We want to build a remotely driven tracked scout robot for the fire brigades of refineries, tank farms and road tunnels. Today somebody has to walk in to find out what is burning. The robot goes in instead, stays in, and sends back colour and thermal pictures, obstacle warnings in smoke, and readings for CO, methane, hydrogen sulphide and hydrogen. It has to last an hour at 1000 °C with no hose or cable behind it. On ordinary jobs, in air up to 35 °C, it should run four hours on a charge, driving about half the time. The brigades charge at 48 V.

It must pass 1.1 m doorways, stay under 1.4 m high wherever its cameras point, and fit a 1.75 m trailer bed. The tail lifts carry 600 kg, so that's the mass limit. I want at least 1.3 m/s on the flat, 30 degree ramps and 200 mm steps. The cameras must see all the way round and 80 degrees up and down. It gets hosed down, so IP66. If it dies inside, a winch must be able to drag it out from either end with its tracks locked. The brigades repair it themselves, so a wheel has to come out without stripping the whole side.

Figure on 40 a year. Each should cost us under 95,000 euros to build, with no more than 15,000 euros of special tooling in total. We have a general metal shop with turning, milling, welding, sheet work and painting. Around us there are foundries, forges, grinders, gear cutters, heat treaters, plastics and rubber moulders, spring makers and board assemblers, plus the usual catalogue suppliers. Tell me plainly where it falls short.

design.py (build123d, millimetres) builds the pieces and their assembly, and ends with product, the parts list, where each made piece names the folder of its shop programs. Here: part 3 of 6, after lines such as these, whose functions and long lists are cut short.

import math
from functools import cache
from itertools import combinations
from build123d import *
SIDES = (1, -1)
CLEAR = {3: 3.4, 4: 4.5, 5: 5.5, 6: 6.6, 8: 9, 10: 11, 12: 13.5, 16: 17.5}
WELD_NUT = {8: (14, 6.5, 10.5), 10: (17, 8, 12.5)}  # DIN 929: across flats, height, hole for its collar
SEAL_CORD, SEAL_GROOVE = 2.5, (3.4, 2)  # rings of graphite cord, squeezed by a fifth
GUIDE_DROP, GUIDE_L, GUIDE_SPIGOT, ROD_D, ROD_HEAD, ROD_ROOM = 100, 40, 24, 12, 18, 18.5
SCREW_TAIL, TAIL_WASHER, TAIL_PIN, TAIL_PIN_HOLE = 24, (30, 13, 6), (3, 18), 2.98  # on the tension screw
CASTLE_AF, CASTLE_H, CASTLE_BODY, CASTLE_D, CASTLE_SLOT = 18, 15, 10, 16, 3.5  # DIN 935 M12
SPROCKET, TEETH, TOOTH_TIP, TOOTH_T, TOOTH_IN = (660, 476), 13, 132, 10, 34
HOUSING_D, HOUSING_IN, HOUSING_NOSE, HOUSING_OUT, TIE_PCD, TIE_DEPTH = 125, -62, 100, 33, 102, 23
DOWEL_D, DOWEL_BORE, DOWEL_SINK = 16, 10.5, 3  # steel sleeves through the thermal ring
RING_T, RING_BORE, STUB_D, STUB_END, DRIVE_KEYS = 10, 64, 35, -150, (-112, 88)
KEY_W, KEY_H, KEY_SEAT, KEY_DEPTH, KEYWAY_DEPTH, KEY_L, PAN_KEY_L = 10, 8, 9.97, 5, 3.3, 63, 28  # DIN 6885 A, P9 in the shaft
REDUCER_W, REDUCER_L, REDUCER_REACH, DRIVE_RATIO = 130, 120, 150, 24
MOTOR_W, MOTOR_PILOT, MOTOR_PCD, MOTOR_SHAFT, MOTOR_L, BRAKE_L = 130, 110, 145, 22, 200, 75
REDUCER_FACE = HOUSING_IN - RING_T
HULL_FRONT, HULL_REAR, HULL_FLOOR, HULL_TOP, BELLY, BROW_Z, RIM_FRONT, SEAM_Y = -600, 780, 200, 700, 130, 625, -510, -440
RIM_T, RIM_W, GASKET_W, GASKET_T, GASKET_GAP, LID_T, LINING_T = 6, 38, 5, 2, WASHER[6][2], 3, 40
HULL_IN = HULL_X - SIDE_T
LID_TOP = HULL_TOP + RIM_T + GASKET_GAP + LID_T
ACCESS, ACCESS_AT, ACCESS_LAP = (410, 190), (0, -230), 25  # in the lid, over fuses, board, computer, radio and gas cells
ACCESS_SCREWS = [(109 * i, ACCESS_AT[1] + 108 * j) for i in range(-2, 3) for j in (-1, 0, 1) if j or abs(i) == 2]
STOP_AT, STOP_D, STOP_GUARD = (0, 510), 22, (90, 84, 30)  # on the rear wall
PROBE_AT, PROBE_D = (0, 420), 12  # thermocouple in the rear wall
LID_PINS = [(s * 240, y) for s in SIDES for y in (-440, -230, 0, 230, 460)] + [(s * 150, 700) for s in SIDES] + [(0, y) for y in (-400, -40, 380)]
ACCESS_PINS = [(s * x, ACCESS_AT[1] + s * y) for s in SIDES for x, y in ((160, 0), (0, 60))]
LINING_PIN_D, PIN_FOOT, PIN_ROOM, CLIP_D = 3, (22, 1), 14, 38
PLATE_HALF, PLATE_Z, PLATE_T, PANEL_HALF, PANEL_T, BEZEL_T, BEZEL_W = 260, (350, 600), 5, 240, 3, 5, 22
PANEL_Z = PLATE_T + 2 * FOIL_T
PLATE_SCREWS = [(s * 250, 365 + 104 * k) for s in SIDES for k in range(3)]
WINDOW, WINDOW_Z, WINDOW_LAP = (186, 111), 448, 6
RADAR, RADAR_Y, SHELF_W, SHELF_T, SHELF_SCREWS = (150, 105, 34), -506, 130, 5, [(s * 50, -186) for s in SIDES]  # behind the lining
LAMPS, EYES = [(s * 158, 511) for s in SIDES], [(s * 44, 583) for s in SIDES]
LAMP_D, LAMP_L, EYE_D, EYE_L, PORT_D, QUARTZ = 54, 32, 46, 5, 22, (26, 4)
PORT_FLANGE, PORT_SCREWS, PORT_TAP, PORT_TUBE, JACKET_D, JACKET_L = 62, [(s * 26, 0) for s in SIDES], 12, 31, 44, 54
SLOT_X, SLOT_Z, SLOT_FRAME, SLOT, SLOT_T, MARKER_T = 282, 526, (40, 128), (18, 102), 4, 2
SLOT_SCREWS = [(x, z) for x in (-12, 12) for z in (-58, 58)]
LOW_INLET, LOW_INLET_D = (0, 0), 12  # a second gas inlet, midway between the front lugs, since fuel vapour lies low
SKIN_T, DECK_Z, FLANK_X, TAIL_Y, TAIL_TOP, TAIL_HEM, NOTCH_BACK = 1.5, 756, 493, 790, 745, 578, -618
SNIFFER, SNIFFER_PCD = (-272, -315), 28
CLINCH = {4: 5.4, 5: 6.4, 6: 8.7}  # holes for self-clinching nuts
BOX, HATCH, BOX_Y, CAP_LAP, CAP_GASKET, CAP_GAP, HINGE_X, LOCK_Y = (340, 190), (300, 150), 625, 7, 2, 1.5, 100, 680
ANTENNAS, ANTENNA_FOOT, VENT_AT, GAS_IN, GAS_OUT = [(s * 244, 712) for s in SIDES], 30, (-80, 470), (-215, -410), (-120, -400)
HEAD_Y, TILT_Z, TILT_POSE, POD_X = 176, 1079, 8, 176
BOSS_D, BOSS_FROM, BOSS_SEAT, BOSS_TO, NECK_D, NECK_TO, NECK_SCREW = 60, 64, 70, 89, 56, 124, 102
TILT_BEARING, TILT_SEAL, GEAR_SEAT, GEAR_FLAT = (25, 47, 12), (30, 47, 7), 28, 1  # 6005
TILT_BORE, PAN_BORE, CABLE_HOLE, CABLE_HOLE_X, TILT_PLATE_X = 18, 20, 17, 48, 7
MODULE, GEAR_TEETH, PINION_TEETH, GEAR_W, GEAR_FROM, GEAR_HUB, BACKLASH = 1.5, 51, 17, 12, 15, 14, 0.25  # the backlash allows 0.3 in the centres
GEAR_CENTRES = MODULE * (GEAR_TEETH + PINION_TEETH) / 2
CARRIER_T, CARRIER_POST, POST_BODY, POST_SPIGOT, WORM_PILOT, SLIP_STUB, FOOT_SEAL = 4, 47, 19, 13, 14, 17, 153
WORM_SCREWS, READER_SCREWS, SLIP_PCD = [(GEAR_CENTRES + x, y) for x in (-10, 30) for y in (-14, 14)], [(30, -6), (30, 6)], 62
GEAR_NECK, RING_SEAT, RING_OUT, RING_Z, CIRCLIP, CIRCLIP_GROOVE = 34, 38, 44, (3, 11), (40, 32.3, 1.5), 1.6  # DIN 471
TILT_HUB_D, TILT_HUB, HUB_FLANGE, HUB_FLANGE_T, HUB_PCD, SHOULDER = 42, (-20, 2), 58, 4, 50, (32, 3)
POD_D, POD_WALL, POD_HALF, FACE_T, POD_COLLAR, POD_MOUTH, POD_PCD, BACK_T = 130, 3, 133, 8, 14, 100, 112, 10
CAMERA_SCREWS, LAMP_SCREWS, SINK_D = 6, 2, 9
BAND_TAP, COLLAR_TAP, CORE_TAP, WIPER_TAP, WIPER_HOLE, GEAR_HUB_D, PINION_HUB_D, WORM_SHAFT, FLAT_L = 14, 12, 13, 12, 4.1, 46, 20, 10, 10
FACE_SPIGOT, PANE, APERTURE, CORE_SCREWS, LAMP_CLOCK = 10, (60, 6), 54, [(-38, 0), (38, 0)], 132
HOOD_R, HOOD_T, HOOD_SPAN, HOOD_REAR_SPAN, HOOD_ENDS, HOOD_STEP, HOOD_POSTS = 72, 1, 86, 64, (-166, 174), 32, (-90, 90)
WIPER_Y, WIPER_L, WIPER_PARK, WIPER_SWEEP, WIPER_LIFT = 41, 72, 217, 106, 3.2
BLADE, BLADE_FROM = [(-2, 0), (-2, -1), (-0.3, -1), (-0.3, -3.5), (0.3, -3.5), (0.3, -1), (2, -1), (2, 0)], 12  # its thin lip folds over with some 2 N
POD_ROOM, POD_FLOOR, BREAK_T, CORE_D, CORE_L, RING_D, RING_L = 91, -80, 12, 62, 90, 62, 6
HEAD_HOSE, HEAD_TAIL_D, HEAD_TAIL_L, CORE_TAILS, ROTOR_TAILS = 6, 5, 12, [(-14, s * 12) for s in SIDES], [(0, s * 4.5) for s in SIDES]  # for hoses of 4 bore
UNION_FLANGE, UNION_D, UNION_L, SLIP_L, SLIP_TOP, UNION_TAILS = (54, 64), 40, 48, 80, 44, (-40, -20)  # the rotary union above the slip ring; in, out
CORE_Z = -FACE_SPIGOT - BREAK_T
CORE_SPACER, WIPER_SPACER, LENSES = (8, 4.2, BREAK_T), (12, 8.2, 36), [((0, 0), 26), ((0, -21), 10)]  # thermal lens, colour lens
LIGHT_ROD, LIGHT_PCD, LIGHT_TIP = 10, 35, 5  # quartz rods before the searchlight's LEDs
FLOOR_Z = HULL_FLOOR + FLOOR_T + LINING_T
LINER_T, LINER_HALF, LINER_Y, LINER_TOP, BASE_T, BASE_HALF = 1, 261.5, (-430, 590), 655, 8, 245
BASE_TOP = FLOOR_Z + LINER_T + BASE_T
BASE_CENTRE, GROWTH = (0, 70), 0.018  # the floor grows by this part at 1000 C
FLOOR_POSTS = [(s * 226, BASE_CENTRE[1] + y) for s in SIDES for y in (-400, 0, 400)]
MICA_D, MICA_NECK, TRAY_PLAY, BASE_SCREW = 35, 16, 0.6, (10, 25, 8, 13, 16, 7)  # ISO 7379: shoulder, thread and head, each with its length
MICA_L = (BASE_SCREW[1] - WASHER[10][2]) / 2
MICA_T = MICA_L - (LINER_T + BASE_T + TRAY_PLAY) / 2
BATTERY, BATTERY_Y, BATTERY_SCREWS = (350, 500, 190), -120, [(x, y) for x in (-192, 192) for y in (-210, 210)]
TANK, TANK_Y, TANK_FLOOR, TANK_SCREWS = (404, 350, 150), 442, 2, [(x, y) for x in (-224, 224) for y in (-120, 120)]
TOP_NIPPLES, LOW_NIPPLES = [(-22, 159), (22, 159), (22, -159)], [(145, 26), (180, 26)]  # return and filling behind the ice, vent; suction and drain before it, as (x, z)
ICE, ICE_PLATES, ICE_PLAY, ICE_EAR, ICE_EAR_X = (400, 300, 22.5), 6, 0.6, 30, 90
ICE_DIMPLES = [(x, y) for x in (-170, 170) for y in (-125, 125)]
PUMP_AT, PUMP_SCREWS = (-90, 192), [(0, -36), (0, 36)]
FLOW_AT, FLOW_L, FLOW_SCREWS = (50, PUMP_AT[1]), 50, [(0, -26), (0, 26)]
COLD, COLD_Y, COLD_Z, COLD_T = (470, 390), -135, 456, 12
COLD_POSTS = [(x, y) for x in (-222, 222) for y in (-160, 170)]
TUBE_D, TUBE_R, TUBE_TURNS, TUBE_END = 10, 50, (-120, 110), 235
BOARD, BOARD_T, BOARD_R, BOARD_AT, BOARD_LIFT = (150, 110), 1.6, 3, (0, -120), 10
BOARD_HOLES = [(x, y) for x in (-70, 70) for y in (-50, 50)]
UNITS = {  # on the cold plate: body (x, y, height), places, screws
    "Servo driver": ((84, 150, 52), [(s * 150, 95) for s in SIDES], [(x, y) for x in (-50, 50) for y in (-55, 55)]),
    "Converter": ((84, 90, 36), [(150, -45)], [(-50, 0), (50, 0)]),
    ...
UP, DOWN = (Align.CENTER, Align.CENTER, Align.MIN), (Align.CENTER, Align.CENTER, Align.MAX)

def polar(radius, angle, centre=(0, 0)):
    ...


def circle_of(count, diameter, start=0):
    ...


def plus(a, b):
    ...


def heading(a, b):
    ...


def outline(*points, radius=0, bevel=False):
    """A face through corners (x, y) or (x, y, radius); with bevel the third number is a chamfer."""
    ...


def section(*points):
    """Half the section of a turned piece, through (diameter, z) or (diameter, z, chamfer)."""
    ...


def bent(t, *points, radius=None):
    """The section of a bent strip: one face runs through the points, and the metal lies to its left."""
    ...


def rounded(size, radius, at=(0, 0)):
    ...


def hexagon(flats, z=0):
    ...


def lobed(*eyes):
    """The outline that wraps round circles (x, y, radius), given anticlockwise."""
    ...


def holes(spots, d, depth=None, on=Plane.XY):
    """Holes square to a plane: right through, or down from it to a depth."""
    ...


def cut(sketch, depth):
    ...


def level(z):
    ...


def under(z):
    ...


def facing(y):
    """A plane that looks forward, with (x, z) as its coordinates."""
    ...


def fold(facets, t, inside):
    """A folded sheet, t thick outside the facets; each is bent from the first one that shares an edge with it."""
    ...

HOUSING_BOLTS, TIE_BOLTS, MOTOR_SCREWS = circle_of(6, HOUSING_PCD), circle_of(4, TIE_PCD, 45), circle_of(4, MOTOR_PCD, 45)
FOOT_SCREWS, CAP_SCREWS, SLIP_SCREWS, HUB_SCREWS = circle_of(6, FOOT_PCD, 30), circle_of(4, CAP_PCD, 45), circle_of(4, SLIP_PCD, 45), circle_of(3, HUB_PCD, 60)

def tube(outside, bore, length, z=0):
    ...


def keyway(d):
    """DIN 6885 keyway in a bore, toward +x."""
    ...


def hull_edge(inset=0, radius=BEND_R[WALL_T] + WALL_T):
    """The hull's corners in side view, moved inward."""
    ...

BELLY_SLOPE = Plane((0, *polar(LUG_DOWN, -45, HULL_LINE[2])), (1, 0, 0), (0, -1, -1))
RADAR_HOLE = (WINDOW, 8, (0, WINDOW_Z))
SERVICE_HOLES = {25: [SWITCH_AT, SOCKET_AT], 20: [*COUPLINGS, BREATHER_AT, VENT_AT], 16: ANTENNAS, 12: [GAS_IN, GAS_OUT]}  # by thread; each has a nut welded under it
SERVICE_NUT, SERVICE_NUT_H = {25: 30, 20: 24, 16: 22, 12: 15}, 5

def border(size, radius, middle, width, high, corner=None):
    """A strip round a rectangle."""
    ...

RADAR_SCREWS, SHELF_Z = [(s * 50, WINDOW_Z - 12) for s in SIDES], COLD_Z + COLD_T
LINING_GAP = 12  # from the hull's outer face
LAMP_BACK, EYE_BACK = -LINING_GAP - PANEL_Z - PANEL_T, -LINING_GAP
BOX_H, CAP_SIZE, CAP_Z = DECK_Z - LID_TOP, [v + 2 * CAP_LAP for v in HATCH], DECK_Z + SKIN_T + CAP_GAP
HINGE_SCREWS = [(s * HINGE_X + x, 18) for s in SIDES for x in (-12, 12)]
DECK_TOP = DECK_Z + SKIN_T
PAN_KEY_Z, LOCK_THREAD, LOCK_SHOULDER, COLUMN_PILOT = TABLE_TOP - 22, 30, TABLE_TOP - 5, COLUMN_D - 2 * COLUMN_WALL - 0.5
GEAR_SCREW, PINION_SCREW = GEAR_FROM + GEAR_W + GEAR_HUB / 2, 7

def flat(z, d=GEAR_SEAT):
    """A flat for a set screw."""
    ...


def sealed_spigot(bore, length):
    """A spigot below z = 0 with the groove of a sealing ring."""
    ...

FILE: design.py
@cache
def make_tilt_shaft():
    """A collar locates the gear. Its shoulders stand clear of the bearings, so that the pods' necks set the end play."""
    d, journal, end, seat = GEAR_SEAT - 0.04, TILT_BEARING[0], NECK_TO, GEAR_FROM + GEAR_W + GEAR_HUB - TILT_PLATE_X
    with BuildPart() as part:
        half = [(d, BOSS_SEAT - 0.5, 0.3), (journal, BOSS_SEAT - 0.5), (journal, end, 0.8), (TILT_BORE, end)]
        collar = [(d, seat), (SHOULDER[0], seat, 0.3), (SHOULDER[0], seat + SHOULDER[1], 0.3), (d, seat + SHOULDER[1])]
        revolve(section(*collar, *half, *[(p[0], -p[1], *p[2:]) for p in half[::-1]]))
        flat(GEAR_SCREW - TILT_PLATE_X)
        for s in SIDES:
            flat(s * NECK_SCREW, journal)
        holes([(0, CABLE_HOLE_X)], CABLE_HOLE, d / 2, Plane.YZ.offset(d / 2))
    return part.part


@cache
def make_pod_neck():
    """Its nose bears on the inner ring and carries the shaft seal."""
    bore, nose = TILT_BEARING[0] + 0.04, BOSS_SEAT + TILT_BEARING[2]
    with BuildPart() as part:
        revolve(section((bore, nose, 0.3), (TILT_SEAL[0], nose, 0.8), (TILT_SEAL[0], BOSS_TO + 1), (NECK_D, BOSS_TO + 1, 1), (NECK_D, NECK_TO, 1), (bore, NECK_TO, 0.5)))
        holes([(0, NECK_SCREW)], 8, NECK_D / 2, Plane.YZ.offset(NECK_D / 2))
    return part.part


@cache
def make_pod_tube():
    with BuildPart() as part:
        add(tube(POD_D, POD_D - 2 * POD_WALL, 2 * POD_HALF, -POD_HALF))
        holes([(0, 0)], NECK_D + 0.2, POD_D / 2, Plane.YZ.offset(POD_D / 2))
    return part.part


POD_BORE = POD_D - 2 * POD_WALL - 0.4


@cache
def make_pod_collar():
    with BuildPart() as part:
        revolve(section((POD_MOUTH, -POD_COLLAR, 0.5), (POD_BORE, -POD_COLLAR, 1), (POD_BORE, 0), (POD_MOUTH, 0, 1)))
        holes(circle_of(CAMERA_SCREWS, POD_PCD), 4, COLLAR_TAP)  # blind, since they lie outside the seal
    return part.part


@cache
def make_pod_back():
    with BuildPart() as part:
        revolve(section((0, BACK_T - 4), (POD_BORE - 10, BACK_T - 4), (POD_BORE - 10, -4, 0.5), (POD_BORE, -4, 0.8), (POD_BORE, 0), (POD_D + 4, 0, 1), (POD_D + 4, BACK_T, 3), (0, BACK_T)))
    return part.part


PANE_BACK, PANE_STEP = FACE_T - PANE[1], FACE_T - PANE[1] / 2


def pod_face(screws):
    """The stepped pane goes in from behind, against a lip, and lies flush outside."""
    with BuildPart() as part:
        revolve(section((RING_D, -FACE_SPIGOT, 0.5), *sealed_spigot(POD_MOUTH, FACE_SPIGOT), (POD_D, 0, 0.5), (POD_D, FACE_T, 1.5), (APERTURE + 0.4, FACE_T, 0.3), (APERTURE + 0.4, PANE_STEP),
                        (PANE[0] + 0.4, PANE_STEP), (PANE[0] + 0.4, PANE_BACK - 0.1), (RING_D, PANE_BACK - 0.1)))
        with Locations(level(FACE_T)), Locations(*circle_of(screws, POD_PCD)):
            CounterSinkHole(CLEAR[4] / 2, SINK_D / 2, counter_sink_angle=90)
        holes(CORE_SCREWS, 4, CORE_TAP, under(-FACE_SPIGOT))
    return part.part


@cache
def make_camera_face():
    with BuildPart() as part:
        add(pod_face(CAMERA_SCREWS))
        holes([(0, WIPER_Y)], WIPER_HOLE)
        holes([(0, -WIPER_Y)], 8, WIPER_TAP, under(-FACE_SPIGOT))
    return part.part


@cache
def make_lamp_face():
    return pod_face(LAMP_SCREWS)


@cache
def make_pane_ring():
    """Pressed in behind the pane, up to a shoulder."""
    with BuildPart() as part:
        revolve(section((APERTURE, -RING_L, 0.3), (RING_D + 0.07, -RING_L, 0.3), (RING_D + 0.07, 0, 0.3), (APERTURE, 0, 0.3)))
    return part.part


@cache
def make_hood():
    """Rolled about z, with its crown on +y."""
    back, front, r = *HOOD_ENDS, HOOD_R + HOOD_T / 2
    with BuildPart() as part:
        for start, end, span in ((back, HOOD_STEP, HOOD_REAR_SPAN), (HOOD_STEP, front, HOOD_SPAN)):
            strip = Rot(0, 0, 90 - span) * section((2 * HOOD_R, start), (2 * (HOOD_R + HOOD_T), start), (2 * (HOOD_R + HOOD_T), end), (2 * HOOD_R, end))
            revolve(strip, Axis.Z, 2 * span)
        for s in SIDES:  # clipped front corners
            a, b = Vector(*polar(r, 90 - s * 56), front), Vector(*polar(r, 90 - s * HOOD_SPAN), front - 34)
            normal = (b - a).cross(Vector(*polar(1, 90 - s * 71))).normalized()
            with Locations(Plane((a + b) / 2, b - a, normal * math.copysign(1, normal.Z))):
                Box(70, 20, 30, align=UP, mode=Mode.SUBTRACT)
        holes([(0, z) for z in HOOD_POSTS], CLEAR[4], on=Plane.XZ)
    return part.part


POST_D = 10
POST_H = math.sqrt(HOOD_R**2 - (POST_D / 2) ** 2) - POD_D / 2


@cache
def make_hood_post():
    return tube(POST_D, 4, POST_H)


@cache
def make_wiper_arm():
    with BuildPart() as part:
        extrude(lobed((0, 0, 6), (WIPER_L, 0, 3.5)), 2)
        with BuildSketch():
            Circle(1.6)
            Rectangle(2.5, 4, mode=Mode.INTERSECT)
        extrude(amount=2, mode=Mode.SUBTRACT)
    return part.part


@cache
def make_wiper_blade():
    with BuildPart() as part:
        extrude(Plane.YZ.offset(BLADE_FROM) * outline(*BLADE), WIPER_L - BLADE_FROM, dir=(1, 0, 0))
    return part.part


# ---------------------------------------------------------------- inside the hull
def growth_slots(z):
    """They point at the middle of the floor posts, and so keep the tray centred while the floor grows."""
    for spot in FLOOR_POSTS:
        ends = [polar(reach, heading(BASE_CENTRE, spot), spot) for reach in (-0.5, GROWTH * math.dist(BASE_CENTRE, spot) + 0.5)]
        cut(level(z) * lobed(*[(*end, MICA_NECK / 2 + 0.2) for end in ends]), BASE_T)


@cache
def make_liner():
    with BuildPart() as part:
        extrude(facing(LINER_Y[1]) * bent(LINER_T, (-LINER_HALF, LINER_TOP), (-LINER_HALF, FLOOR_Z), (LINER_HALF, FLOOR_Z), (LINER_HALF, LINER_TOP)), LINER_Y[1] - LINER_Y[0], dir=(0, -1, 0))
        growth_slots(FLOOR_Z)
    return part.part


BASE_SIZE, BASE_MID = (2 * BASE_HALF, LINER_Y[1] - LINER_Y[0] - 20), (0, sum(LINER_Y) / 2)
PLATE_POSTS, POST_SINK = [plus((0, COLD_Y), p) for p in COLD_POSTS], 13.5


@cache
def make_base_plate():
    with BuildPart() as part:
        extrude(rounded(BASE_SIZE, 10, BASE_MID), -BASE_T)
        cut(rounded((300, 400), 30, (0, BATTERY_Y)), BASE_T)
        cut(rounded((300, 220), 30, (0, TANK_Y)), BASE_T)
        growth_slots(0)
        with Locations(*[under(-BASE_T).shift_origin((*spot, -BASE_T)) for spot in PLATE_POSTS]):
            CounterSinkHole(CLEAR[6] / 2, POST_SINK / 2, counter_sink_angle=90)
        holes([plus(at, p) for at, spots in (((0, BATTERY_Y), BATTERY_SCREWS), ((0, TANK_Y), TANK_SCREWS), (PUMP_AT, PUMP_SCREWS), (FLOW_AT, FLOW_SCREWS)) for p in spots], 6)
    return part.part


@cache
def make_tank_floor():
    with BuildPart() as part:
        extrude(rounded((TANK[0] + 66, TANK[1] + 16), 8), TANK_FLOOR)
        for x, y in FLOOR_POSTS[2::3]:  # round the rear mica bushes, as far as they slide
            cut(rounded((MICA_D + 3, MICA_D + 20), 8, (x, y - TANK_Y)), TANK_FLOOR)
        holes(TANK_SCREWS, CLEAR[6])
    return part.part


@cache
def make_tank():
    # Its four corners are welded shut; they are drawn with their root gaps
    top = [(i * TANK[0] / 2, j * TANK[1] / 2, TANK[2]) for i, j in ((-1, -1), (1, -1), (1, 1), (-1, 1))]
    with BuildPart() as part:
        fold([top, *[[a, b, (*b[:2], 0), (*a[:2], 0)] for a, b in zip(top, top[1:] + top[:1])]], SKIN_T, (0, 0, 0))
        holes(TOP_NIPPLES, 12.4)
        holes(LOW_NIPPLES, 12.4, 10, facing(-TANK[1] / 2 - 5))
    return part.part


@cache
def make_nipple():
    """For a hose of 10 bore."""
    with BuildPart() as part:
        revolve(section((7, -5), (12, -5, 0.5), (12, 0), (18, 0), (18, 6, 0.5), (11, 6), (11, 22), (9.5, 28), (7, 28)))
    return part.part


PLATE_POST_L = COLD_Z - BASE_TOP


@cache
def make_plate_post():
    with BuildPart() as part:
        Cylinder(8, PLATE_POST_L, align=UP)
        for end in (level(PLATE_POST_L), under(0)):
            holes([(0, 0)], 6, 18, end)
    return part.part


def serpentine(end=TUBE_END):
    """The middle of the cooling tube: four passes that start and end at the rear."""
    front, rear = TUBE_TURNS
    with BuildLine() as line:
        for k, (start, stop) in enumerate(((end, front), (front, rear), (rear, front), (front, end))):
            x = TUBE_R * (2 * k - 3)
            Line((x, start), (x, stop))
            if k < 3:
                ThreePointArc((x, stop), (x + TUBE_R, stop + math.copysign(TUBE_R, stop)), (x + 2 * TUBE_R, stop))
    return line.wire()


UNIT_SCREWS = [plus(at, p) for _, places, screws in UNITS.values() for at in places for p in screws]
GROOVE = TUBE_D + 0.1


@cache
def make_cold_plate():
    with BuildPart() as part:
        extrude(rounded(COLD, 10), COLD_T)
        with BuildSketch(Plane.XZ.offset(-TUBE_END)), Locations((-3 * TUBE_R, 0)):
            SlotOverall(2 * TUBE_D, GROOVE, rotation=90)
        sweep(path=serpentine(), mode=Mode.SUBTRACT)
        holes(COLD_POSTS, CLEAR[6])
        holes(UNIT_SCREWS + SHELF_SCREWS, 5)
        holes([plus(BOARD_AT, p) for p in BOARD_HOLES], 3)
    return part.part


@cache
def make_cooling_tube():
    with BuildPart() as part:
        with BuildSketch(Plane.XZ.offset(-TUBE_END)), Locations((-3 * TUBE_R, 0)):
            Circle(TUBE_D / 2)
            Circle(TUBE_D / 2 - 1, mode=Mode.SUBTRACT)
        sweep(path=serpentine())
    return part.part


@cache
def make_control_board():
    with BuildPart() as part:
        extrude(rounded(BOARD, BOARD_R), BOARD_T)
        holes(BOARD_HOLES, 3.2)
    return part.part


# ---------------------------------------------------------------- bought parts
SCREW_HEADS = {  # diameter or width across flats, and height
    "ISO4762": {3: (5.5, 3), 4: (7, 4), 5: (8.5, 5), 6: (10, 6), 8: (13, 8), 10: (16, 10)},
    "ISO7380": {3: (5.7, 1.65), 4: (7.6, 2.2), 5: (9.5, 2.75), 6: (10.5, 3.3), 8: (14, 4.4)},
    "ISO4017": {10: (16, 6.4), 12: (18, 7.5), 16: (24, 10)},
    "DIN6921": {10: (15, 10), 12: (16, 12)},
}
BOLT_FLANGE = {10: 22.3, 12: 26.6}


@cache
def make_screw(standard, d, length):
    across, high = SCREW_HEADS.get(standard, {}).get(d, (d, 0))
    with BuildPart() as part:
        revolve(section((0, 0), (0, -length), (d, -length, min(0.12 * d, 0.6)), (d, 0)))
        if standard == "ISO4762":
            revolve(section((0, 0), (across, 0), (across, high, 0.1 * d), (0, high)))
        elif standard == "ISO7380":
            revolve(Plane.XZ * outline((0, 0), (across / 2, 0), (across / 2, high, 0.85 * high), (0, high)))
        elif standard == "ISO10642":
            revolve(section((0, 0), (2.24 * d, 0), (d, -0.62 * d), (0, -0.62 * d)))
        elif standard != "ISO4026":
            extrude(hexagon(across), high)
        if standard == "DIN6921":
            revolve(section((0, 0), (BOLT_FLANGE[d], 0), (BOLT_FLANGE[d], 1.5), (across - 1, 3), (0, 3)))
        elif standard != "ISO4017":
            extrude(hexagon(d * (0.8 if standard == "ISO4762" else 0.5), high), -0.45 * d, mode=Mode.SUBTRACT)
    return part.part


@cache
def make_nut(d, flats, high):
    with BuildPart() as part:
        extrude(hexagon(flats), high)
        holes([(0, 0)], d)
    return part.part


@cache
def make_castle_nut():
    with BuildPart() as part:
        extrude(hexagon(CASTLE_AF), CASTLE_BODY)
        Cylinder(CASTLE_D / 2, CASTLE_H, align=UP)
        with Locations(level(CASTLE_BODY)), PolarLocations(0, 3):
            Box(CASTLE_AF, CASTLE_SLOT, CASTLE_H, align=UP, mode=Mode.SUBTRACT)
        holes([(0, 0)], 12)
    return part.part


@cache
def make_tension_pin():
    d, length = TAIL_PIN
    return turned((0, 0), (d, 0, 0.3), (d, length, 0.3), (0, length))


@cache
def make_flange_nut():
    """DIN 6927 M12"""
    with BuildPart() as part:
        extrude(hexagon(18), 12)
        revolve(section((0, 0), (26, 0), (26, 1.8), (17, 3.5), (0, 3.5)))
        holes([(0, 0)], 12)
    return part.part


@cache
def make_weld_nut(d):
    flats, high, hole = WELD_NUT[d]
    with BuildPart() as part:
        extrude(hexagon(flats), high)
        Cylinder(hole / 2 - 0.1, 1.1, align=DOWN)
        holes([(0, 0)], d)
    return part.part


@cache
def make_dome_nut():
    """DIN 1587 M3"""
    with BuildPart() as part:
        extrude(hexagon(5.5), 2.4)
        revolve(Plane.XZ * outline((0, 2.4), (2.6, 2.4), (2.6, 6, 2.5), (0, 6)))
        holes([(0, 0)], 3, 3.6, under(0))
    return part.part


@cache
def make_clinch_nut(d):
    body, high = {4: (7.9, 2), 5: (8.7, 2), 6: (11, 4)}[d]
    return turned((d, -0.9), (CLINCH[d], -0.9), (CLINCH[d], 0), (body, 0), (body, high), (d, high))


@cache
def make_washer(size):
    return tube(*size)


@cache
def make_bearing_ring(size, inner):
    """The row of balls is drawn as a ridge on the inner ring."""
    bore, outside, width = size
    race, play = bore + 0.3 * (outside - bore), 0 if inner else 0.02
    land, ridge, edge = race + 20 * play, race + width / 3 + 2 * play, 0.3 * width - play
    track = [(land, 0), (land, edge), (ridge, edge), (ridge, width - edge), (land, width - edge), (land, width)]
    return turned(*track, *[(bore if inner else outside, z) for z in (width, 0)])


@cache
def make_shaft_seal(size):
    """A sprung carbon ring in a steel case, which is oversize for its seat."""
    return tube(size[1] + 0.08, size[0] + 0.04, size[2])


@cache
def make_cord_ring(bore):
    with BuildPart() as part:
        Torus((bore + SEAL_CORD) / 2, SEAL_CORD / 2)
    return part.part


@cache
def make_key(length):
    with BuildPart() as part:
        with BuildSketch(Plane.YZ):
            SlotOverall(length, KEY_W, rotation=90)
        extrude(amount=KEY_H)
    return part.part


def turned(*points):
    with BuildPart() as part:
        revolve(section(*points))
    return part.part


def shoulder_screw(d, length, thread, threaded, head, high):
    """ISO 7379"""
    with BuildPart() as part:
        revolve(section((0, -threaded), (thread, -threaded, 0.6), (thread, 0), (d, 0), (d, length), (head, length), (head, length + high, 1), (0, length + high)))
        extrude(hexagon(d / 2, length + high), -0.4 * d, mode=Mode.SUBTRACT)
    return part.part


@cache
def make_strut_rod(length):
    """Its head is the rebound stop."""
    return shoulder_screw(ROD_D, length, 10, 16, ROD_HEAD, 9)


@cache
def make_base_screw():
    """Its shoulder is tightened on the post, so that the tray can slide between the bushes."""
    return shoulder_screw(*BASE_SCREW)


@cache
def make_mica_bush():
    """One from each side of liner and base plate; their necks meet, and keep the flanges from gripping the tray. The six mounts pass some 260 W at 1000 C."""
    bore = BASE_SCREW[0] + 0.2
    return turned((bore, 0), (MICA_D, 0), (MICA_D, MICA_T), (MICA_NECK, MICA_T), (MICA_NECK, MICA_L, 0.5), (bore, MICA_L))


@cache
def make_lock_nut():
    with BuildPart() as part:
        revolve(section((LOCK_THREAD, 0), (45, 0, 1), (45, 9, 2), (LOCK_THREAD, 9)))
        with PolarLocations(22.5, 4, 45):
            Box(4, 5, 20, mode=Mode.SUBTRACT)
    return part.part


REDUCER_MID, OUTPUT_D = REDUCER_FACE - REDUCER_L / 2, 55
MOTOR_FACE = Plane.YZ.offset(REDUCER_REACH).shift_origin((REDUCER_REACH, 0, REDUCER_MID))

@cache
def make_reducer_case():
    with BuildPart() as part:
        extrude(level(REDUCER_FACE) * rounded((REDUCER_W, REDUCER_W), 14), -REDUCER_L)
        extrude(MOTOR_FACE * rounded((MOTOR_W, MOTOR_W), 8), -16)
        with Locations(MOTOR_FACE):
            Cylinder(56, REDUCER_REACH - 60, align=DOWN)
        with Locations(level(REDUCER_FACE)):
            Cylinder(RING_BORE / 2 - 0.1, 3, align=UP)
        holes([(0, 0)], OUTPUT_D + 0.2)
        holes([(0, 0)], OUTPUT_D + 20.2, 12.2, level(REDUCER_FACE - 9.9))
        holes([(0, 0)], 50.2, 12.2, MOTOR_FACE.offset(-59.9))
        holes(TIE_BOLTS, CLEAR[10])
        holes(TIE_BOLTS, DOWEL_D + 0.1, DOWEL_SINK, level(REDUCER_FACE))
        holes([(0, 0)], MOTOR_PILOT, 6, MOTOR_FACE)
        holes([(0, 0)], 40.2, REDUCER_REACH, MOTOR_FACE)
        holes(MOTOR_SCREWS, 8, 16, MOTOR_FACE)
    return part.part


@cache
def make_reducer_output():
    with BuildPart() as part:
        add(tube(OUTPUT_D, STUB_D, REDUCER_L, REDUCER_FACE - REDUCER_L))
        add(tube(OUTPUT_D + 20, STUB_D, 12, REDUCER_FACE - 22))
        keyway(STUB_D)
    return part.part


@cache
def make_reducer_input():
    """Keyed to the motor's shaft; z = 0 is the motor's face."""
    end = OUTPUT_D / 2 + 1 - REDUCER_REACH
    with BuildPart() as part:
        revolve(section((0, -55), (0, end), (40, end), (40, -72), (50, -72), (50, -60), (40, -60), (40, -8), (MOTOR_SHAFT, -8, 0.5), (MOTOR_SHAFT, -55)))
        with Locations((MOTOR_SHAFT / 2, 0)):
            Box(5.6, 6, 55, align=DOWN, mode=Mode.SUBTRACT)
    return part.part


MOTOR_PLUGS = [(0, MOTOR_W / 2 + 19, MOTOR_L - 25), (0, MOTOR_W / 2, MOTOR_L + 60)]  # power; encoder and brake
TAIL_D, TAIL_L, MOTOR_TAILS = 10, 22, [(0, MOTOR_W / 2, z) for z in (60, 130)]  # for hoses of 10 bore


@cache
def make_motor_stator():
    corner = 38
    with BuildPart() as part:
        extrude(rounded((MOTOR_W, MOTOR_W), 8), 12)
        extrude(outline(*[(i * MOTOR_W / 2, j * MOTOR_W / 2, corner) for i, j in ((-1, -1), (1, -1), (1, 1), (-1, 1))], bevel=True), MOTOR_L)
        revolve(section((0, -5), (MOTOR_PILOT - 0.04, -5, 0.5), (MOTOR_PILOT - 0.04, 0), (0, 0)))
        revolve(section((0, MOTOR_L), (118, MOTOR_L), (118, MOTOR_L + 45, 2), (84, MOTOR_L + 45), (84, MOTOR_L + BRAKE_L, 4), (0, MOTOR_L + BRAKE_L)))  # brake, encoder
        with Locations(*MOTOR_PLUGS):
            Box(28, 26, 26, align=(Align.CENTER, Align.MAX, Align.CENTER))
        with Locations(*MOTOR_TAILS):  # of the water jacket
            Cylinder(TAIL_D / 2, TAIL_L, rotation=(-90, 0, 0), align=UP)
        holes(MOTOR_SCREWS, CLEAR[8])
        holes([(0, 0)], MOTOR_SHAFT + 0.2, MOTOR_L, under(-5))
        holes([(0, 0)], 50.6, 150.2, under(19.9))
    return part.part


@cache
def make_motor_rotor():
    with BuildPart() as part:
        revolve(section((0, -52), (MOTOR_SHAFT, -52, 1), (MOTOR_SHAFT, 20), (50, 20), (50, 170), (MOTOR_SHAFT, 170), (MOTOR_SHAFT, MOTOR_L - 6), (0, MOTOR_L - 6)))
        with Locations((MOTOR_SHAFT / 2 - 0.5, 0, -10)):
            Box(6, 6, 38, align=DOWN)  # key
    return part.part


WORM_TOP, WORM_W, WORM_H, WORM_L, WORM_BOX, WORM_END, WORM_CAN = -CARRIER_T, 40, 36, 72, 58, GEAR_CENTRES + 40, 31


@cache
def make_worm_motor():
    with BuildPart() as part:
        extrude(level(WORM_TOP) * rounded((WORM_BOX, WORM_W), 4, (WORM_END - WORM_BOX / 2, 0)), -WORM_H)
        with Locations((GEAR_CENTRES, 0, WORM_TOP)):
            Cylinder(WORM_PILOT / 2 - 0.02, 3, align=UP)
        with Locations(Plane.YZ.offset(WORM_END)), Locations((0, WORM_TOP - WORM_H / 2)):
            Cylinder(WORM_CAN / 2, WORM_L, align=UP)
        holes([(GEAR_CENTRES, 0)], WORM_SHAFT + 0.1, WORM_H - 2, level(0))
        holes(WORM_SCREWS, 4, 10, level(WORM_TOP))
    return part.part


@cache
def make_worm_output():
    with BuildPart() as part:
        revolve(section((0, 3 - WORM_H), (WORM_SHAFT - 0.02, 3 - WORM_H), (WORM_SHAFT - 0.02, GEAR_FROM + GEAR_W, 0.5), (0, GEAR_FROM + GEAR_W)))
        with Locations((WORM_SHAFT / 2, 0, 2)):
            Box(2, 8, 30, align=UP, mode=Mode.SUBTRACT)
    return part.part


@cache
def make_grommet():
    return turned((CABLE_HOLE - 2, -5), (CABLE_HOLE, -5), (CABLE_HOLE, 0), (CABLE_HOLE + 3, 0), (CABLE_HOLE + 3, 1.5), (CABLE_HOLE - 2, 1.5))


@cache
def make_encoder_ring(bore):
    return tube(RING_OUT, bore, RING_Z[1] - RING_Z[0], RING_Z[0])


@cache
def make_circlip():
    # Its lugs are not drawn
    with BuildPart() as part:
        add(tube(*CIRCLIP))
        Box(CIRCLIP[0], 4, 4, align=(Align.MIN, Align.CENTER, Align.CENTER), mode=Mode.SUBTRACT)
    return part.part


@cache
def make_dowel(d, length):
    return turned((0, 0), (d, 0, d / 10), (d, length, d / 10), (0, length))


@cache
def make_encoder_reader():
    with BuildPart() as part:
        extrude(rounded((14, 22), 1, (READER_SCREWS[0][0], 0)), 10)
        holes(READER_SCREWS, CLEAR[3])
    return part.part


@cache
def make_slip_stator():
    """The union's wide flange cools the carrier and the pan motor on it."""
    flange, step, end = WORM_TOP - 3, WORM_TOP - UNION_L, WORM_TOP - SLIP_L
    with BuildPart() as part:
        extrude(level(flange) * rounded(UNION_FLANGE, 6), 3)
        revolve(section((0, flange), (UNION_D, flange), (UNION_D, step, 1), (24, step), (24, end, 1), (0, end)))
        with Locations(*[(-UNION_D / 2 - TAIL_L, 0, z) for z in UNION_TAILS]):
            Cylinder(TAIL_D / 2, TAIL_L + 2, rotation=(0, 90, 0), align=UP)
        holes([(0, 0)], 8.2, 26, level(WORM_TOP))
        holes(SLIP_SCREWS, CLEAR[4])
    return part.part


@cache
def make_slip_rotor():
    with BuildPart() as part:
        revolve(section((0, -29), (8, -29), (8, WORM_TOP + 0.5), (SLIP_STUB, WORM_TOP + 0.5), (SLIP_STUB, SLIP_TOP, 0.8), (0, SLIP_TOP)))
        with Locations(level(SLIP_TOP)), Locations(*ROTOR_TAILS):
            Cylinder(HEAD_TAIL_D / 2, HEAD_TAIL_L, align=UP)
    return part.part


@cache
def make_slip_sleeve():
    """A soft coupling in the spindle's bore: it turns the rotor, keeps offset and end float off its bearings, and passes it the heat of the spindle's foot."""
    return tube(PAN_BORE - 0.04, SLIP_STUB - 0.4, SLIP_TOP - 4, 3)


@cache
def make_pane():
    return turned((0, PANE_BACK), (PANE[0], PANE_BACK), (PANE[0], PANE_STEP), (APERTURE, PANE_STEP), (APERTURE, FACE_T), (0, FACE_T))


@cache
def make_disc(d, t):
    return turned((0, 0), (d, 0), (d, t), (0, t))


CORE_NOSE = PANE_BACK - 1 - CORE_Z


def core_body(clock=0):
    """A water jacket with its flange, and two hose tails behind."""
    extrude(rounded((88, 24), 6), -4)
    Cylinder(CORE_D / 2, CORE_L, align=DOWN)
    holes(CORE_SCREWS, CLEAR[4])
    with Locations(Pos(0, 0, -CORE_L) * Rot(0, 0, clock)), Locations(*CORE_TAILS):
        Cylinder(HEAD_TAIL_D / 2, HEAD_TAIL_L, align=DOWN)


@cache
def make_imager():
    with BuildPart() as part:
        core_body()
        for spot, d in LENSES:
            with Locations(spot):
                add(turned((0, 0), (d, 0), (d, CORE_NOSE), (d - 3, CORE_NOSE), (d - 5, CORE_NOSE - 2), (0, CORE_NOSE - 1)))
    return part.part


LIGHT_RODS = [(0, 0), *circle_of(6, LIGHT_PCD)]


@cache
def make_searchlight():
    """Its LEDs stay behind the lining, and shine through quartz rods."""
    with BuildPart() as part:
        core_body(180 - LAMP_CLOCK)
        with Locations(*LIGHT_RODS):
            add(turned((0, 0), (LIGHT_ROD, 0), (LIGHT_ROD, CORE_NOSE - LIGHT_TIP), (LIGHT_ROD - 2, CORE_NOSE), (0, CORE_NOSE)))
    return part.part


WIPER_Z, WIPER_SEAT, WIPER_MOTOR_D, WIPER_MOTOR_L = FACE_T + WIPER_LIFT, -FACE_SPIGOT - WIPER_SPACER[2], 16, 48


@cache
def make_wiper_motor():
    """Its long nose reaches through the lining into the face."""
    end, tip = WIPER_SEAT - WIPER_MOTOR_L, 8 - FACE_SPIGOT
    return turned((0, end), (WIPER_MOTOR_D, end, 1), (WIPER_MOTOR_D, WIPER_SEAT), (8, WIPER_SEAT), (8, tip), (4.1, tip), (4.1, WIPER_SEAT - 20), (0, WIPER_SEAT - 20))


@cache
def make_wiper_pad():
    """Pressed in between the wiper's motor and the camera's jacket, which cools it."""
    with BuildPart() as part:
        Box(WIPER_MOTOR_D - 1, WIPER_Y, WIPER_MOTOR_L, align=(Align.CENTER, Align.MIN, Align.MAX))
        holes([(0, 0)], CORE_D - 0.4)
        holes([(0, WIPER_Y)], WIPER_MOTOR_D)
    return part.part


@cache
def make_wiper_shaft():
    with BuildPart() as part:
        revolve(section((0, WIPER_SEAT - 19), (4, WIPER_SEAT - 19), (4, WIPER_Z), (3, WIPER_Z), (3, WIPER_Z + 5.5), (0, WIPER_Z + 5.5)))
        with Locations(*[(s * 1.7, 0, WIPER_Z) for s in SIDES]):
            Box(1, 4, 6, align=UP, mode=Mode.SUBTRACT)
    return part.part


JACKET_TAILS, PORT_REACH, PORT_FLANGE_T = [(0, 14), (0, -14)], LINING_T + 0.5, 3


def port_unit(back, front):
    """A ceramic tube seats on the barrel and reaches to its quartz disc. Behind the lining stand a flange, whose two screws set the roll,
    and a water jacket with two hose tails."""
    nose, cool = front - 3 - QUARTZ[1] - 0.5, back - PORT_REACH
    with BuildPart() as part:
        revolve(section((0, cool - JACKET_L), (JACKET_D, cool - JACKET_L, 2), (JACKET_D, cool - PORT_FLANGE_T), (PORT_FLANGE, cool - PORT_FLANGE_T), (PORT_FLANGE, cool), (PORT_TUBE, cool),
                        (PORT_TUBE, back), (QUARTZ[0], back), (QUARTZ[0], nose, 0.5), (16, nose), (10, nose - 3), (0, nose - 2)))
        holes(PORT_SCREWS, CLEAR[4])
        with Locations(level(cool - JACKET_L)), Locations(*JACKET_TAILS):
            Cylinder(TAIL_D / 2, TAIL_L, align=DOWN)
    return part.part


@cache
def make_spot_lamp():
    return port_unit(LAMP_BACK, LAMP_L)


@cache
def make_eye_camera():
    return port_unit(EYE_BACK, EYE_L)


@cache
def make_radome():
    """Its rim is shut in between the sensor panel and the hull's nose."""
    rim_t = PANEL_Z - 0.2
    with BuildPart() as part:
        extrude(rounded([v + 2 * WINDOW_LAP for v in WINDOW], 6), -rim_t)
        extrude(level(-4) * rounded(WINDOW, 8), -rim_t, mode=Mode.SUBTRACT)
        extrude(rounded(WINDOW, 8), PANEL_T + 1)
    return part.part


@cache
def make_radar_lining():
    """Fills the window in nose and lining; it has no opacifier, so that the radar sees through it."""
    with BuildPart() as part:
        extrude(rounded([v - 0.4 for v in WINDOW], 8), -LINING_GAP - LINING_T)
    return part.part


@cache
def make_radar():
    with BuildPart() as part:
        extrude(rounded(RADAR[:2], 6, (0, WINDOW_Z)), RADAR[2])
        holes(RADAR_SCREWS, 4, 10, level(10))
    return part.part


@cache
def make_marker():
    """The slot frame clamps its flange over the lead's hole."""
    with BuildPart() as part:
        extrude(rounded(SLOT_FRAME, 3), MARKER_T)
        extrude(rounded([v - 1 for v in SLOT], 2), MARKER_T + SLOT_T - 2)
        holes(SLOT_SCREWS, CLEAR[4])
    return part.part


SHACKLE_EYE, SHACKLE_R, SHACKLE_DROP = 16, 28, 33


@cache
def make_shackle():
    gap = math.degrees(math.asin((SHACKLE_EYE - 0.2) / SHACKLE_R))
    with BuildPart() as part:
        with BuildSketch(Location((0, -SHACKLE_DROP, 0), (0, 0, 90 + gap)) * Plane.XZ.location), Locations((SHACKLE_R, 0)):
            Circle(4.8)
        revolve(axis=Axis((0, -SHACKLE_DROP, 0), (0, 0, 1)), revolution_arc=360 - 2 * gap)
        for s in SIDES:
            revolve(outline((s * (SHACKLE_EYE - 5), 0), (s * (SHACKLE_EYE + 6), 0), (s * (SHACKLE_EYE + 6), 13.5, 4), (s * (SHACKLE_EYE - 5), 13.5, 4)), Axis.X)
        holes([(0, 0)], 12, on=Plane.YZ)
        for s in SIDES:  # spot faces for the pin's collar
            holes([(0, 0)], 21, 5, Plane((s * (SHACKLE_EYE + 11), 0, 0), z_dir=(s, 0, 0)))
    return part.part


@cache
def make_shackle_pin():
    """Its collar tightens on the bow's eye. The wire that secures it is not drawn"""
    end = SHACKLE_EYE + 6
    with BuildPart() as part:
        revolve(section((0, -end - 1), (12, -end - 1, 1), (12, end), (19, end), (19, end + 4, 1.5), (0, end + 4)))
        extrude(Plane.YZ * lobed((0, end + 7, 6), (0, end + 13, 8)), 3, both=True)
        holes([(0, end + 14)], 5, on=Plane.YZ)
    return part.part


def fitting(thread, inside, *outside, tail=0):
    """A part that goes through a wall at z = 0: how far it reaches in, its outline outside, and the diameter of its hose tail."""
    end = [(0, -inside - TAIL_L), (tail, -inside - TAIL_L, 1), (tail, -inside)] if tail else [(0, -inside)]
    return turned(*end, (thread - 3, -inside), (thread - 3, -10), (thread, -10, 0.8), (thread, 0), *outside, (0, outside[-1][1]))


FITTING_IN = 64


@cache
def make_stop_button():
    return fitting(STOP_D, FITTING_IN, (32, 0), (32, 8, 1), (18, 8), (18, 16), (40, 16, 1), (40, 28, 5))


@cache
def make_probe():
    return fitting(PROBE_D, FITTING_IN, (19, 0), (19, 6, 1), (4.5, 6), (4.5, STOP_GUARD[2], 1))


@cache
def make_main_switch():
    with BuildPart() as part:
        add(fitting(25, FITTING_IN, (38, 0), (38, 12, 2)))
        extrude(level(12) * rounded((34, 9), 3), 16)
    return part.part


@cache
def make_charge_socket():
    return fitting(25, FITTING_IN, (36, 0), (36, 5), (30, 5), (30, 18), (34, 18), (34, 30, 2))


@cache
def make_coupling():
    return fitting(20, FITTING_IN, (28, 0), (28, 10, 1), (18, 10), (18, 20), (21, 20), (21, 32, 2), tail=TAIL_D)


@cache
def make_breather():
    return fitting(20, FITTING_IN, (28, 0), (28, 6, 1), (22, 6), (22, 18, 3), tail=TAIL_D)


@cache
def make_hull_vent():
    return fitting(20, FITTING_IN, (30, 0), (30, 6, 1), (26, 6), (26, 22, 3))


@cache
def make_gas_outlet():
    return fitting(12, FITTING_IN, (19, 0), (19, 6, 1), (16, 6), (16, 24, 3), tail=4)


@cache
def make_antenna():
    """It stands on the lid and rises through the deck; its socket lies under the lining."""
    return fitting(16, FITTING_IN, (ANTENNA_FOOT, 0), (ANTENNA_FOOT, 60, 3), (14, 60), (11, 246, 2))


@cache
def make_lid_gland():
    return turned((6, -8), (12, -8), (12, 0), (17, 0), (17, 16, 2), (6, 16))


@cache
def make_sniffer():
    with BuildPart() as part:
        revolve(section((0, -14), (14, -14), (14, 0), (SNIFFER_PCD + 10, 0), (SNIFFER_PCD + 10, 2), (16, 2), (16, 4, 1), (0, 4)))
        holes(circle_of(3, SNIFFER_PCD), CLEAR[4])
    return part.part


HINGE_R, CAP_TOP, CAM_RAMP = 4, CAP_Z + SKIN_T, 1.2


@cache
def make_hinge_leaf(moving):
    """The hinge's axis is x; the fixed leaf is thicker, and has the outer knuckles and the pin."""
    s = 1 if moving else -1
    with BuildPart() as part:
        extrude(level(2 - HINGE_R) * rounded((40, 21), 2, (0, s * 15)), -2 if moving else DECK_TOP - CAP_TOP - 2)
        for x, width in [(0, 15.6)] if moving else [(-14, 12), (14, 12)]:
            with Locations((x, 0, 0)):
                Cylinder(HINGE_R - 0.2, width, rotation=(0, 90, 0))
            with Locations((x, s * 4, 1 - HINGE_R)):
                Box(width, 6, 2)
        Cylinder(2.05 if moving else 2, 40, rotation=(0, 90, 0), mode=Mode.SUBTRACT if moving else Mode.ADD)
        holes([(x - HINGE_X, s * y) for x, y in HINGE_SCREWS[:2]], CLEAR[4])
    return part.part


@cache
def make_lock_housing():
    return turned((10.1, -14), (22, -14), (22, 0), (30, 0), (30, 3, 1), (10.1, 3))


@cache
def make_lock_barrel():
    with BuildPart() as part:
        revolve(section((0, -16), (14, -16), (14, -14.1), (10, -14.1), (10, 3.1), (18, 3.1), (18, 5), (0, 5)))
        extrude(level(5) * rounded((6, 44), 2), 10)
        extrude(level(-16) * rounded((8, 8), 1), -2.8)
        holes([(0, 0)], 5, 10, under(-19))
    return part.part


@cache
def make_lock_cam():
    """Cranked, so that it bears under the deck; its nose is ramped, and draws the cap down onto the gasket as it turns."""
    top, reach = DECK_Z - CAP_TOP, 27
    with BuildPart() as part:
        extrude(level(-16) * lobed((0, 0, 9), (0, reach, 10)), -3)
        extrude(level(-16) * rounded((18, 12), 3, (0, reach)), 16 + top - CAM_RAMP)
        loft([level(top - CAM_RAMP) * rounded((18, 12), 3, (0, reach)), level(top) * rounded((5, 4), 1, (0, reach - 1))], ruled=True)
        cut(rounded((8.1, 8.1), 1), 20)
    return part.part


BATTERY_PLUGS = [(40, 120), (90, 120), (-10, 120), (-60, 120)]  # plus, minus, charging, data


@cache
def make_battery():
    w, length, h = BATTERY
    with BuildPart() as part:
        extrude(rounded((w, length), 10), h - 14)
        extrude(level(h - 24) * rounded((w + 16, length + 16), 14), 24)  # flameproof joint and cover
        extrude(rounded((w + 62, length - 30), 6), 5)
        with Locations(facing(length / 2)), Locations(*BATTERY_PLUGS):
            Cylinder(16, 30, align=DOWN)
        for x, s in ((x, s) for x in (-140, 140) for s in SIDES):  # lifting ears
            extrude(Plane.YZ.offset(x) * rounded((64, 40), 12, (s * length / 2, h - 46)), 3, both=True)
        holes([(s * (length / 2 + 16), h - 46) for s in SIDES], 16, on=Plane.YZ)
        holes(BATTERY_SCREWS, CLEAR[6], 5, level(5))
    return part.part


ICE_PITCH = (TANK[2] - ICE_PLAY) / ICE_PLATES


@cache
def make_ice_plate():
    """Rim and ears shut it in and leave a header at each end of the tank; its dimples leave the coolant a way between the plates."""
    with BuildPart() as part:
        extrude(rounded(ICE[:2], 12), ICE[2] / 2, both=True)
        fillet(part.edges().filter_by(Plane.XY), 3)
        extrude(rounded((TANK[0] - ICE_PLAY, ICE[1] + 4), 14), 0.5, both=True)
        for s in SIDES:
            extrude(rounded((ICE_EAR, TANK[1] - ICE_PLAY), 4, (s * ICE_EAR_X, 0)), 0.5, both=True)
        with Locations(*ICE_DIMPLES):
            Cylinder(10, ICE_PITCH)
    return part.part


@cache
def make_pump():
    with BuildPart() as part:
        extrude(rounded((50, 88), 5), 4)
        with Locations(Plane.YZ), Locations((0, 28)):
            Cylinder(26, 90)
            Cylinder(5, 65, align=UP)
        with Locations((33, 0, 40)):
            Cylinder(5, 34, align=UP)
        holes(PUMP_SCREWS, CLEAR[6], 4, level(4))
    return part.part


@cache
def make_flow_sensor():
    with BuildPart() as part:
        extrude(rounded((30, 68), 5), 4)
        extrude(rounded((FLOW_L, 32), 5), 50)
        with Locations((0, 0, 28)):
            Cylinder(TAIL_D / 2, FLOW_L + 2 * TAIL_L, rotation=(0, 90, 0))
        holes(FLOW_SCREWS, CLEAR[6])
    return part.part


PLUG_H = 10


@cache
def make_unit(name):
    """A cased unit on a foot plate, with a row of plugs on top."""
    (w, length, h), _, screws = UNITS[name]
    with BuildPart() as part:
        extrude(rounded((2 * screws[-1][0] + 14, length), 3), 3)
        extrude(rounded((w, length), 4), h)
        with Locations(level(h)), GridLocations(w / 2, 1, 2, 1):
            Box(w / 2 - 8, length / 2, PLUG_H, align=UP)
        holes(screws, CLEAR[5])
    return part.part


@cache
def make_board_spacer():
    with BuildPart() as part:
        extrude(hexagon(5.5), BOARD_LIFT)
        Cylinder(1.5, 6, align=DOWN)
        holes([(0, 0)], 3, 7, level(BOARD_LIFT))
    return part.part


LID_LINING_T, FELT_T, FELT_GAP, FELT_H = 50, 5, 4, 40
FOOT_RECESS = (PIN_FOOT[0] + PIN_ROOM - LINING_PIN_D, PIN_FOOT[1] + 1)
LINING, LINING_JOINTS = [p[:2] for p in hull_edge(LINING_GAP)], (-70, 290)
BAY, SOLE_Z, TOE_Z = [p[:2] for p in hull_edge(LINING_GAP + LINING_T)], HULL_FLOOR + 5, HULL_FLOOR + 17  # the end linings' inner faces and feet
ROOF_ENDS, ROOF_Z = (RIM_FRONT + RIM_W + 2 * FELT_GAP, BAY[6][0] - FELT_GAP), LID_TOP - LID_T - LID_LINING_T
ROOF, ROOF_MID = (2 * (HULL_IN - LINING_T - FELT_GAP), ROOF_ENDS[1] - ROOF_ENDS[0]), (0, sum(ROOF_ENDS) / 2)
PLUG = [v - 2 * FELT_GAP for v in ACCESS]


def at_height(line, z):
    (y0, z0), (y1, z1) = line
    return y0 + (y1 - y0) * (z - z0) / (z1 - z0), z


def scarf(line, bottom):
    """An end lining's foot, from its sole up to where its inner face begins; the floor lining is cemented onto it."""
    toe = at_height(line, TOE_Z)
    return [(toe[0], bottom), toe]


@cache
def make_side_lining(k):
    """The front, middle or rear board."""
    front, rear = ([(y, LINING[3][1]), (y, LINING[0][1])] for y in LINING_JOINTS)
    with BuildPart() as part:
        extrude(outline(*(LINING[:4] + front, front + rear[::-1], [rear[0], *LINING[4:], rear[1]])[k]), LINING_T / 2, both=True)
        if k == 0:
            cut(rounded((160, 4), 1, (HULL_FRONT, SLOT_Z)), LINING_T)  # the marker lamp's lead is cemented into this slit
        if k == 2:
            holes([SPROCKET], HOUSING_D + 2)
    return part.part


@cache
def make_front_lining():
    """Its head stands against the lid's felt."""
    face, chin_z = ROOF_ENDS[0] - FELT_GAP, ROOF_Z - 10
    edge = [*LINING[:3], at_height(LINING[2:4], SOLE_Z), *scarf(BAY[2:4], SOLE_Z), BAY[2], BAY[1], at_height(BAY[:2], chin_z), (face, chin_z), (face, LINING[0][1])]
    with BuildPart() as part:
        extrude(Plane.YZ * outline(*edge), HULL_IN - LINING_T, both=True)
        cut(facing(HULL_FRONT) * rounded(*RADAR_HOLE), 80)
        holes(LAMPS + EYES, PORT_TUBE + 2, 60, facing(HULL_FRONT))
        holes([plus(port, screw) for port in LAMPS + EYES for screw in PORT_SCREWS], 6, 60, facing(HULL_FRONT))
        holes(EYES, PORT_FLANGE + 2, LINING_T, facing(BAY[1][0]))
        holes([LOW_INLET], LOW_INLET_D + 2, 80, BELLY_SLOPE)
        holes(PLATE_SCREWS, 19, 16, facing(HULL_FRONT))  # pockets for the weld nuts
        for nut in (place.position for place in LUG_NUTS[:8]):
            holes([(nut.X, nut.Z + 3)], 30, 40, facing(nut.Y - 24))
    return part.part


@cache
def make_rear_lining():
    edge = [at_height(LINING[4:6], SOLE_Z), *LINING[5:], (BAY[6][0], LINING[6][1]), BAY[5], *scarf(BAY[4:6], SOLE_Z)[::-1]]
    with BuildPart() as part:
        extrude(Plane.YZ * outline(*edge), HULL_IN - LINING_T, both=True)
        holes([STOP_AT], STOP_D + 2, on=facing(HULL_REAR))
        holes([PROBE_AT], PROBE_D, on=facing(HULL_REAR))
        for nut in (place.position for place in LUG_NUTS[8:]):
            holes([(nut.X, nut.Z + 3)], 30, 40, facing(nut.Y - 16))
    return part.part


@cache
def make_floor_lining():
    front, rear = ([*scarf(line, FLOOR_Z - LINING_T), at_height(line, FLOOR_Z)] for line in (BAY[2:4], BAY[4:6]))
    with BuildPart() as part:
        extrude(Plane.YZ * outline(*front[::-1], *rear), HULL_IN - LINING_T, both=True)
        holes(FLOOR_POSTS, MICA_D + 1, LINING_T, level(FLOOR_Z))
    return part.part

@cache
def make_lid_lining():
    with BuildPart() as part:
        extrude(rounded(ROOF, 2, ROOF_MID), -LID_LINING_T)
        cut(rounded(ACCESS, 10, ACCESS_AT), LID_LINING_T)
        holes([(0, HEAD_Y)], HOUSING_D + 2)
        holes(ACCESS_SCREWS, 13, 7)
        holes(LID_PINS, PIN_ROOM)
        holes(LID_PINS, *FOOT_RECESS)
        for d, spots in SERVICE_HOLES.items():
            holes(spots, d + 2)
            holes(spots, SERVICE_NUT[d] + 7, SERVICE_NUT_H + 3)
    return part.part


@cache
def make_access_lining():
    """Its radial slots centre it on the pins, and let the steel grow."""
    with BuildPart() as part:
        extrude(rounded(PLUG, 6, ACCESS_AT), -LID_LINING_T)
        for pin in ACCESS_PINS:
            cut(Pos(*pin) * Rot(0, 0, heading(ACCESS_AT, pin)) * rounded((PIN_ROOM, LINING_PIN_D + 0.2), 1), LID_LINING_T)
        holes(ACCESS_PINS, *FOOT_RECESS)
    return part.part


@cache
def make_lid_felt():
    """Squeezed between the lid's lining and the walls'; it swells in the heat, and so follows the hull as that grows."""
    return border(ROOF, 2, ROOF_MID, FELT_T, FELT_H, corner=1)


@cache
def make_access_felt():
    return border(PLUG, 6, ACCESS_AT, FELT_T, FELT_H)


@cache
def make_lining_pin():
    """Its foot is welded under the lid; the board's wide holes let the steel grow."""
    tip = -LID_LINING_T - 6
    return turned((0, 0), (PIN_FOOT[0], 0), (PIN_FOOT[0], -PIN_FOOT[1]), (LINING_PIN_D, -PIN_FOOT[1]), (LINING_PIN_D, tip, 1), (0, tip))
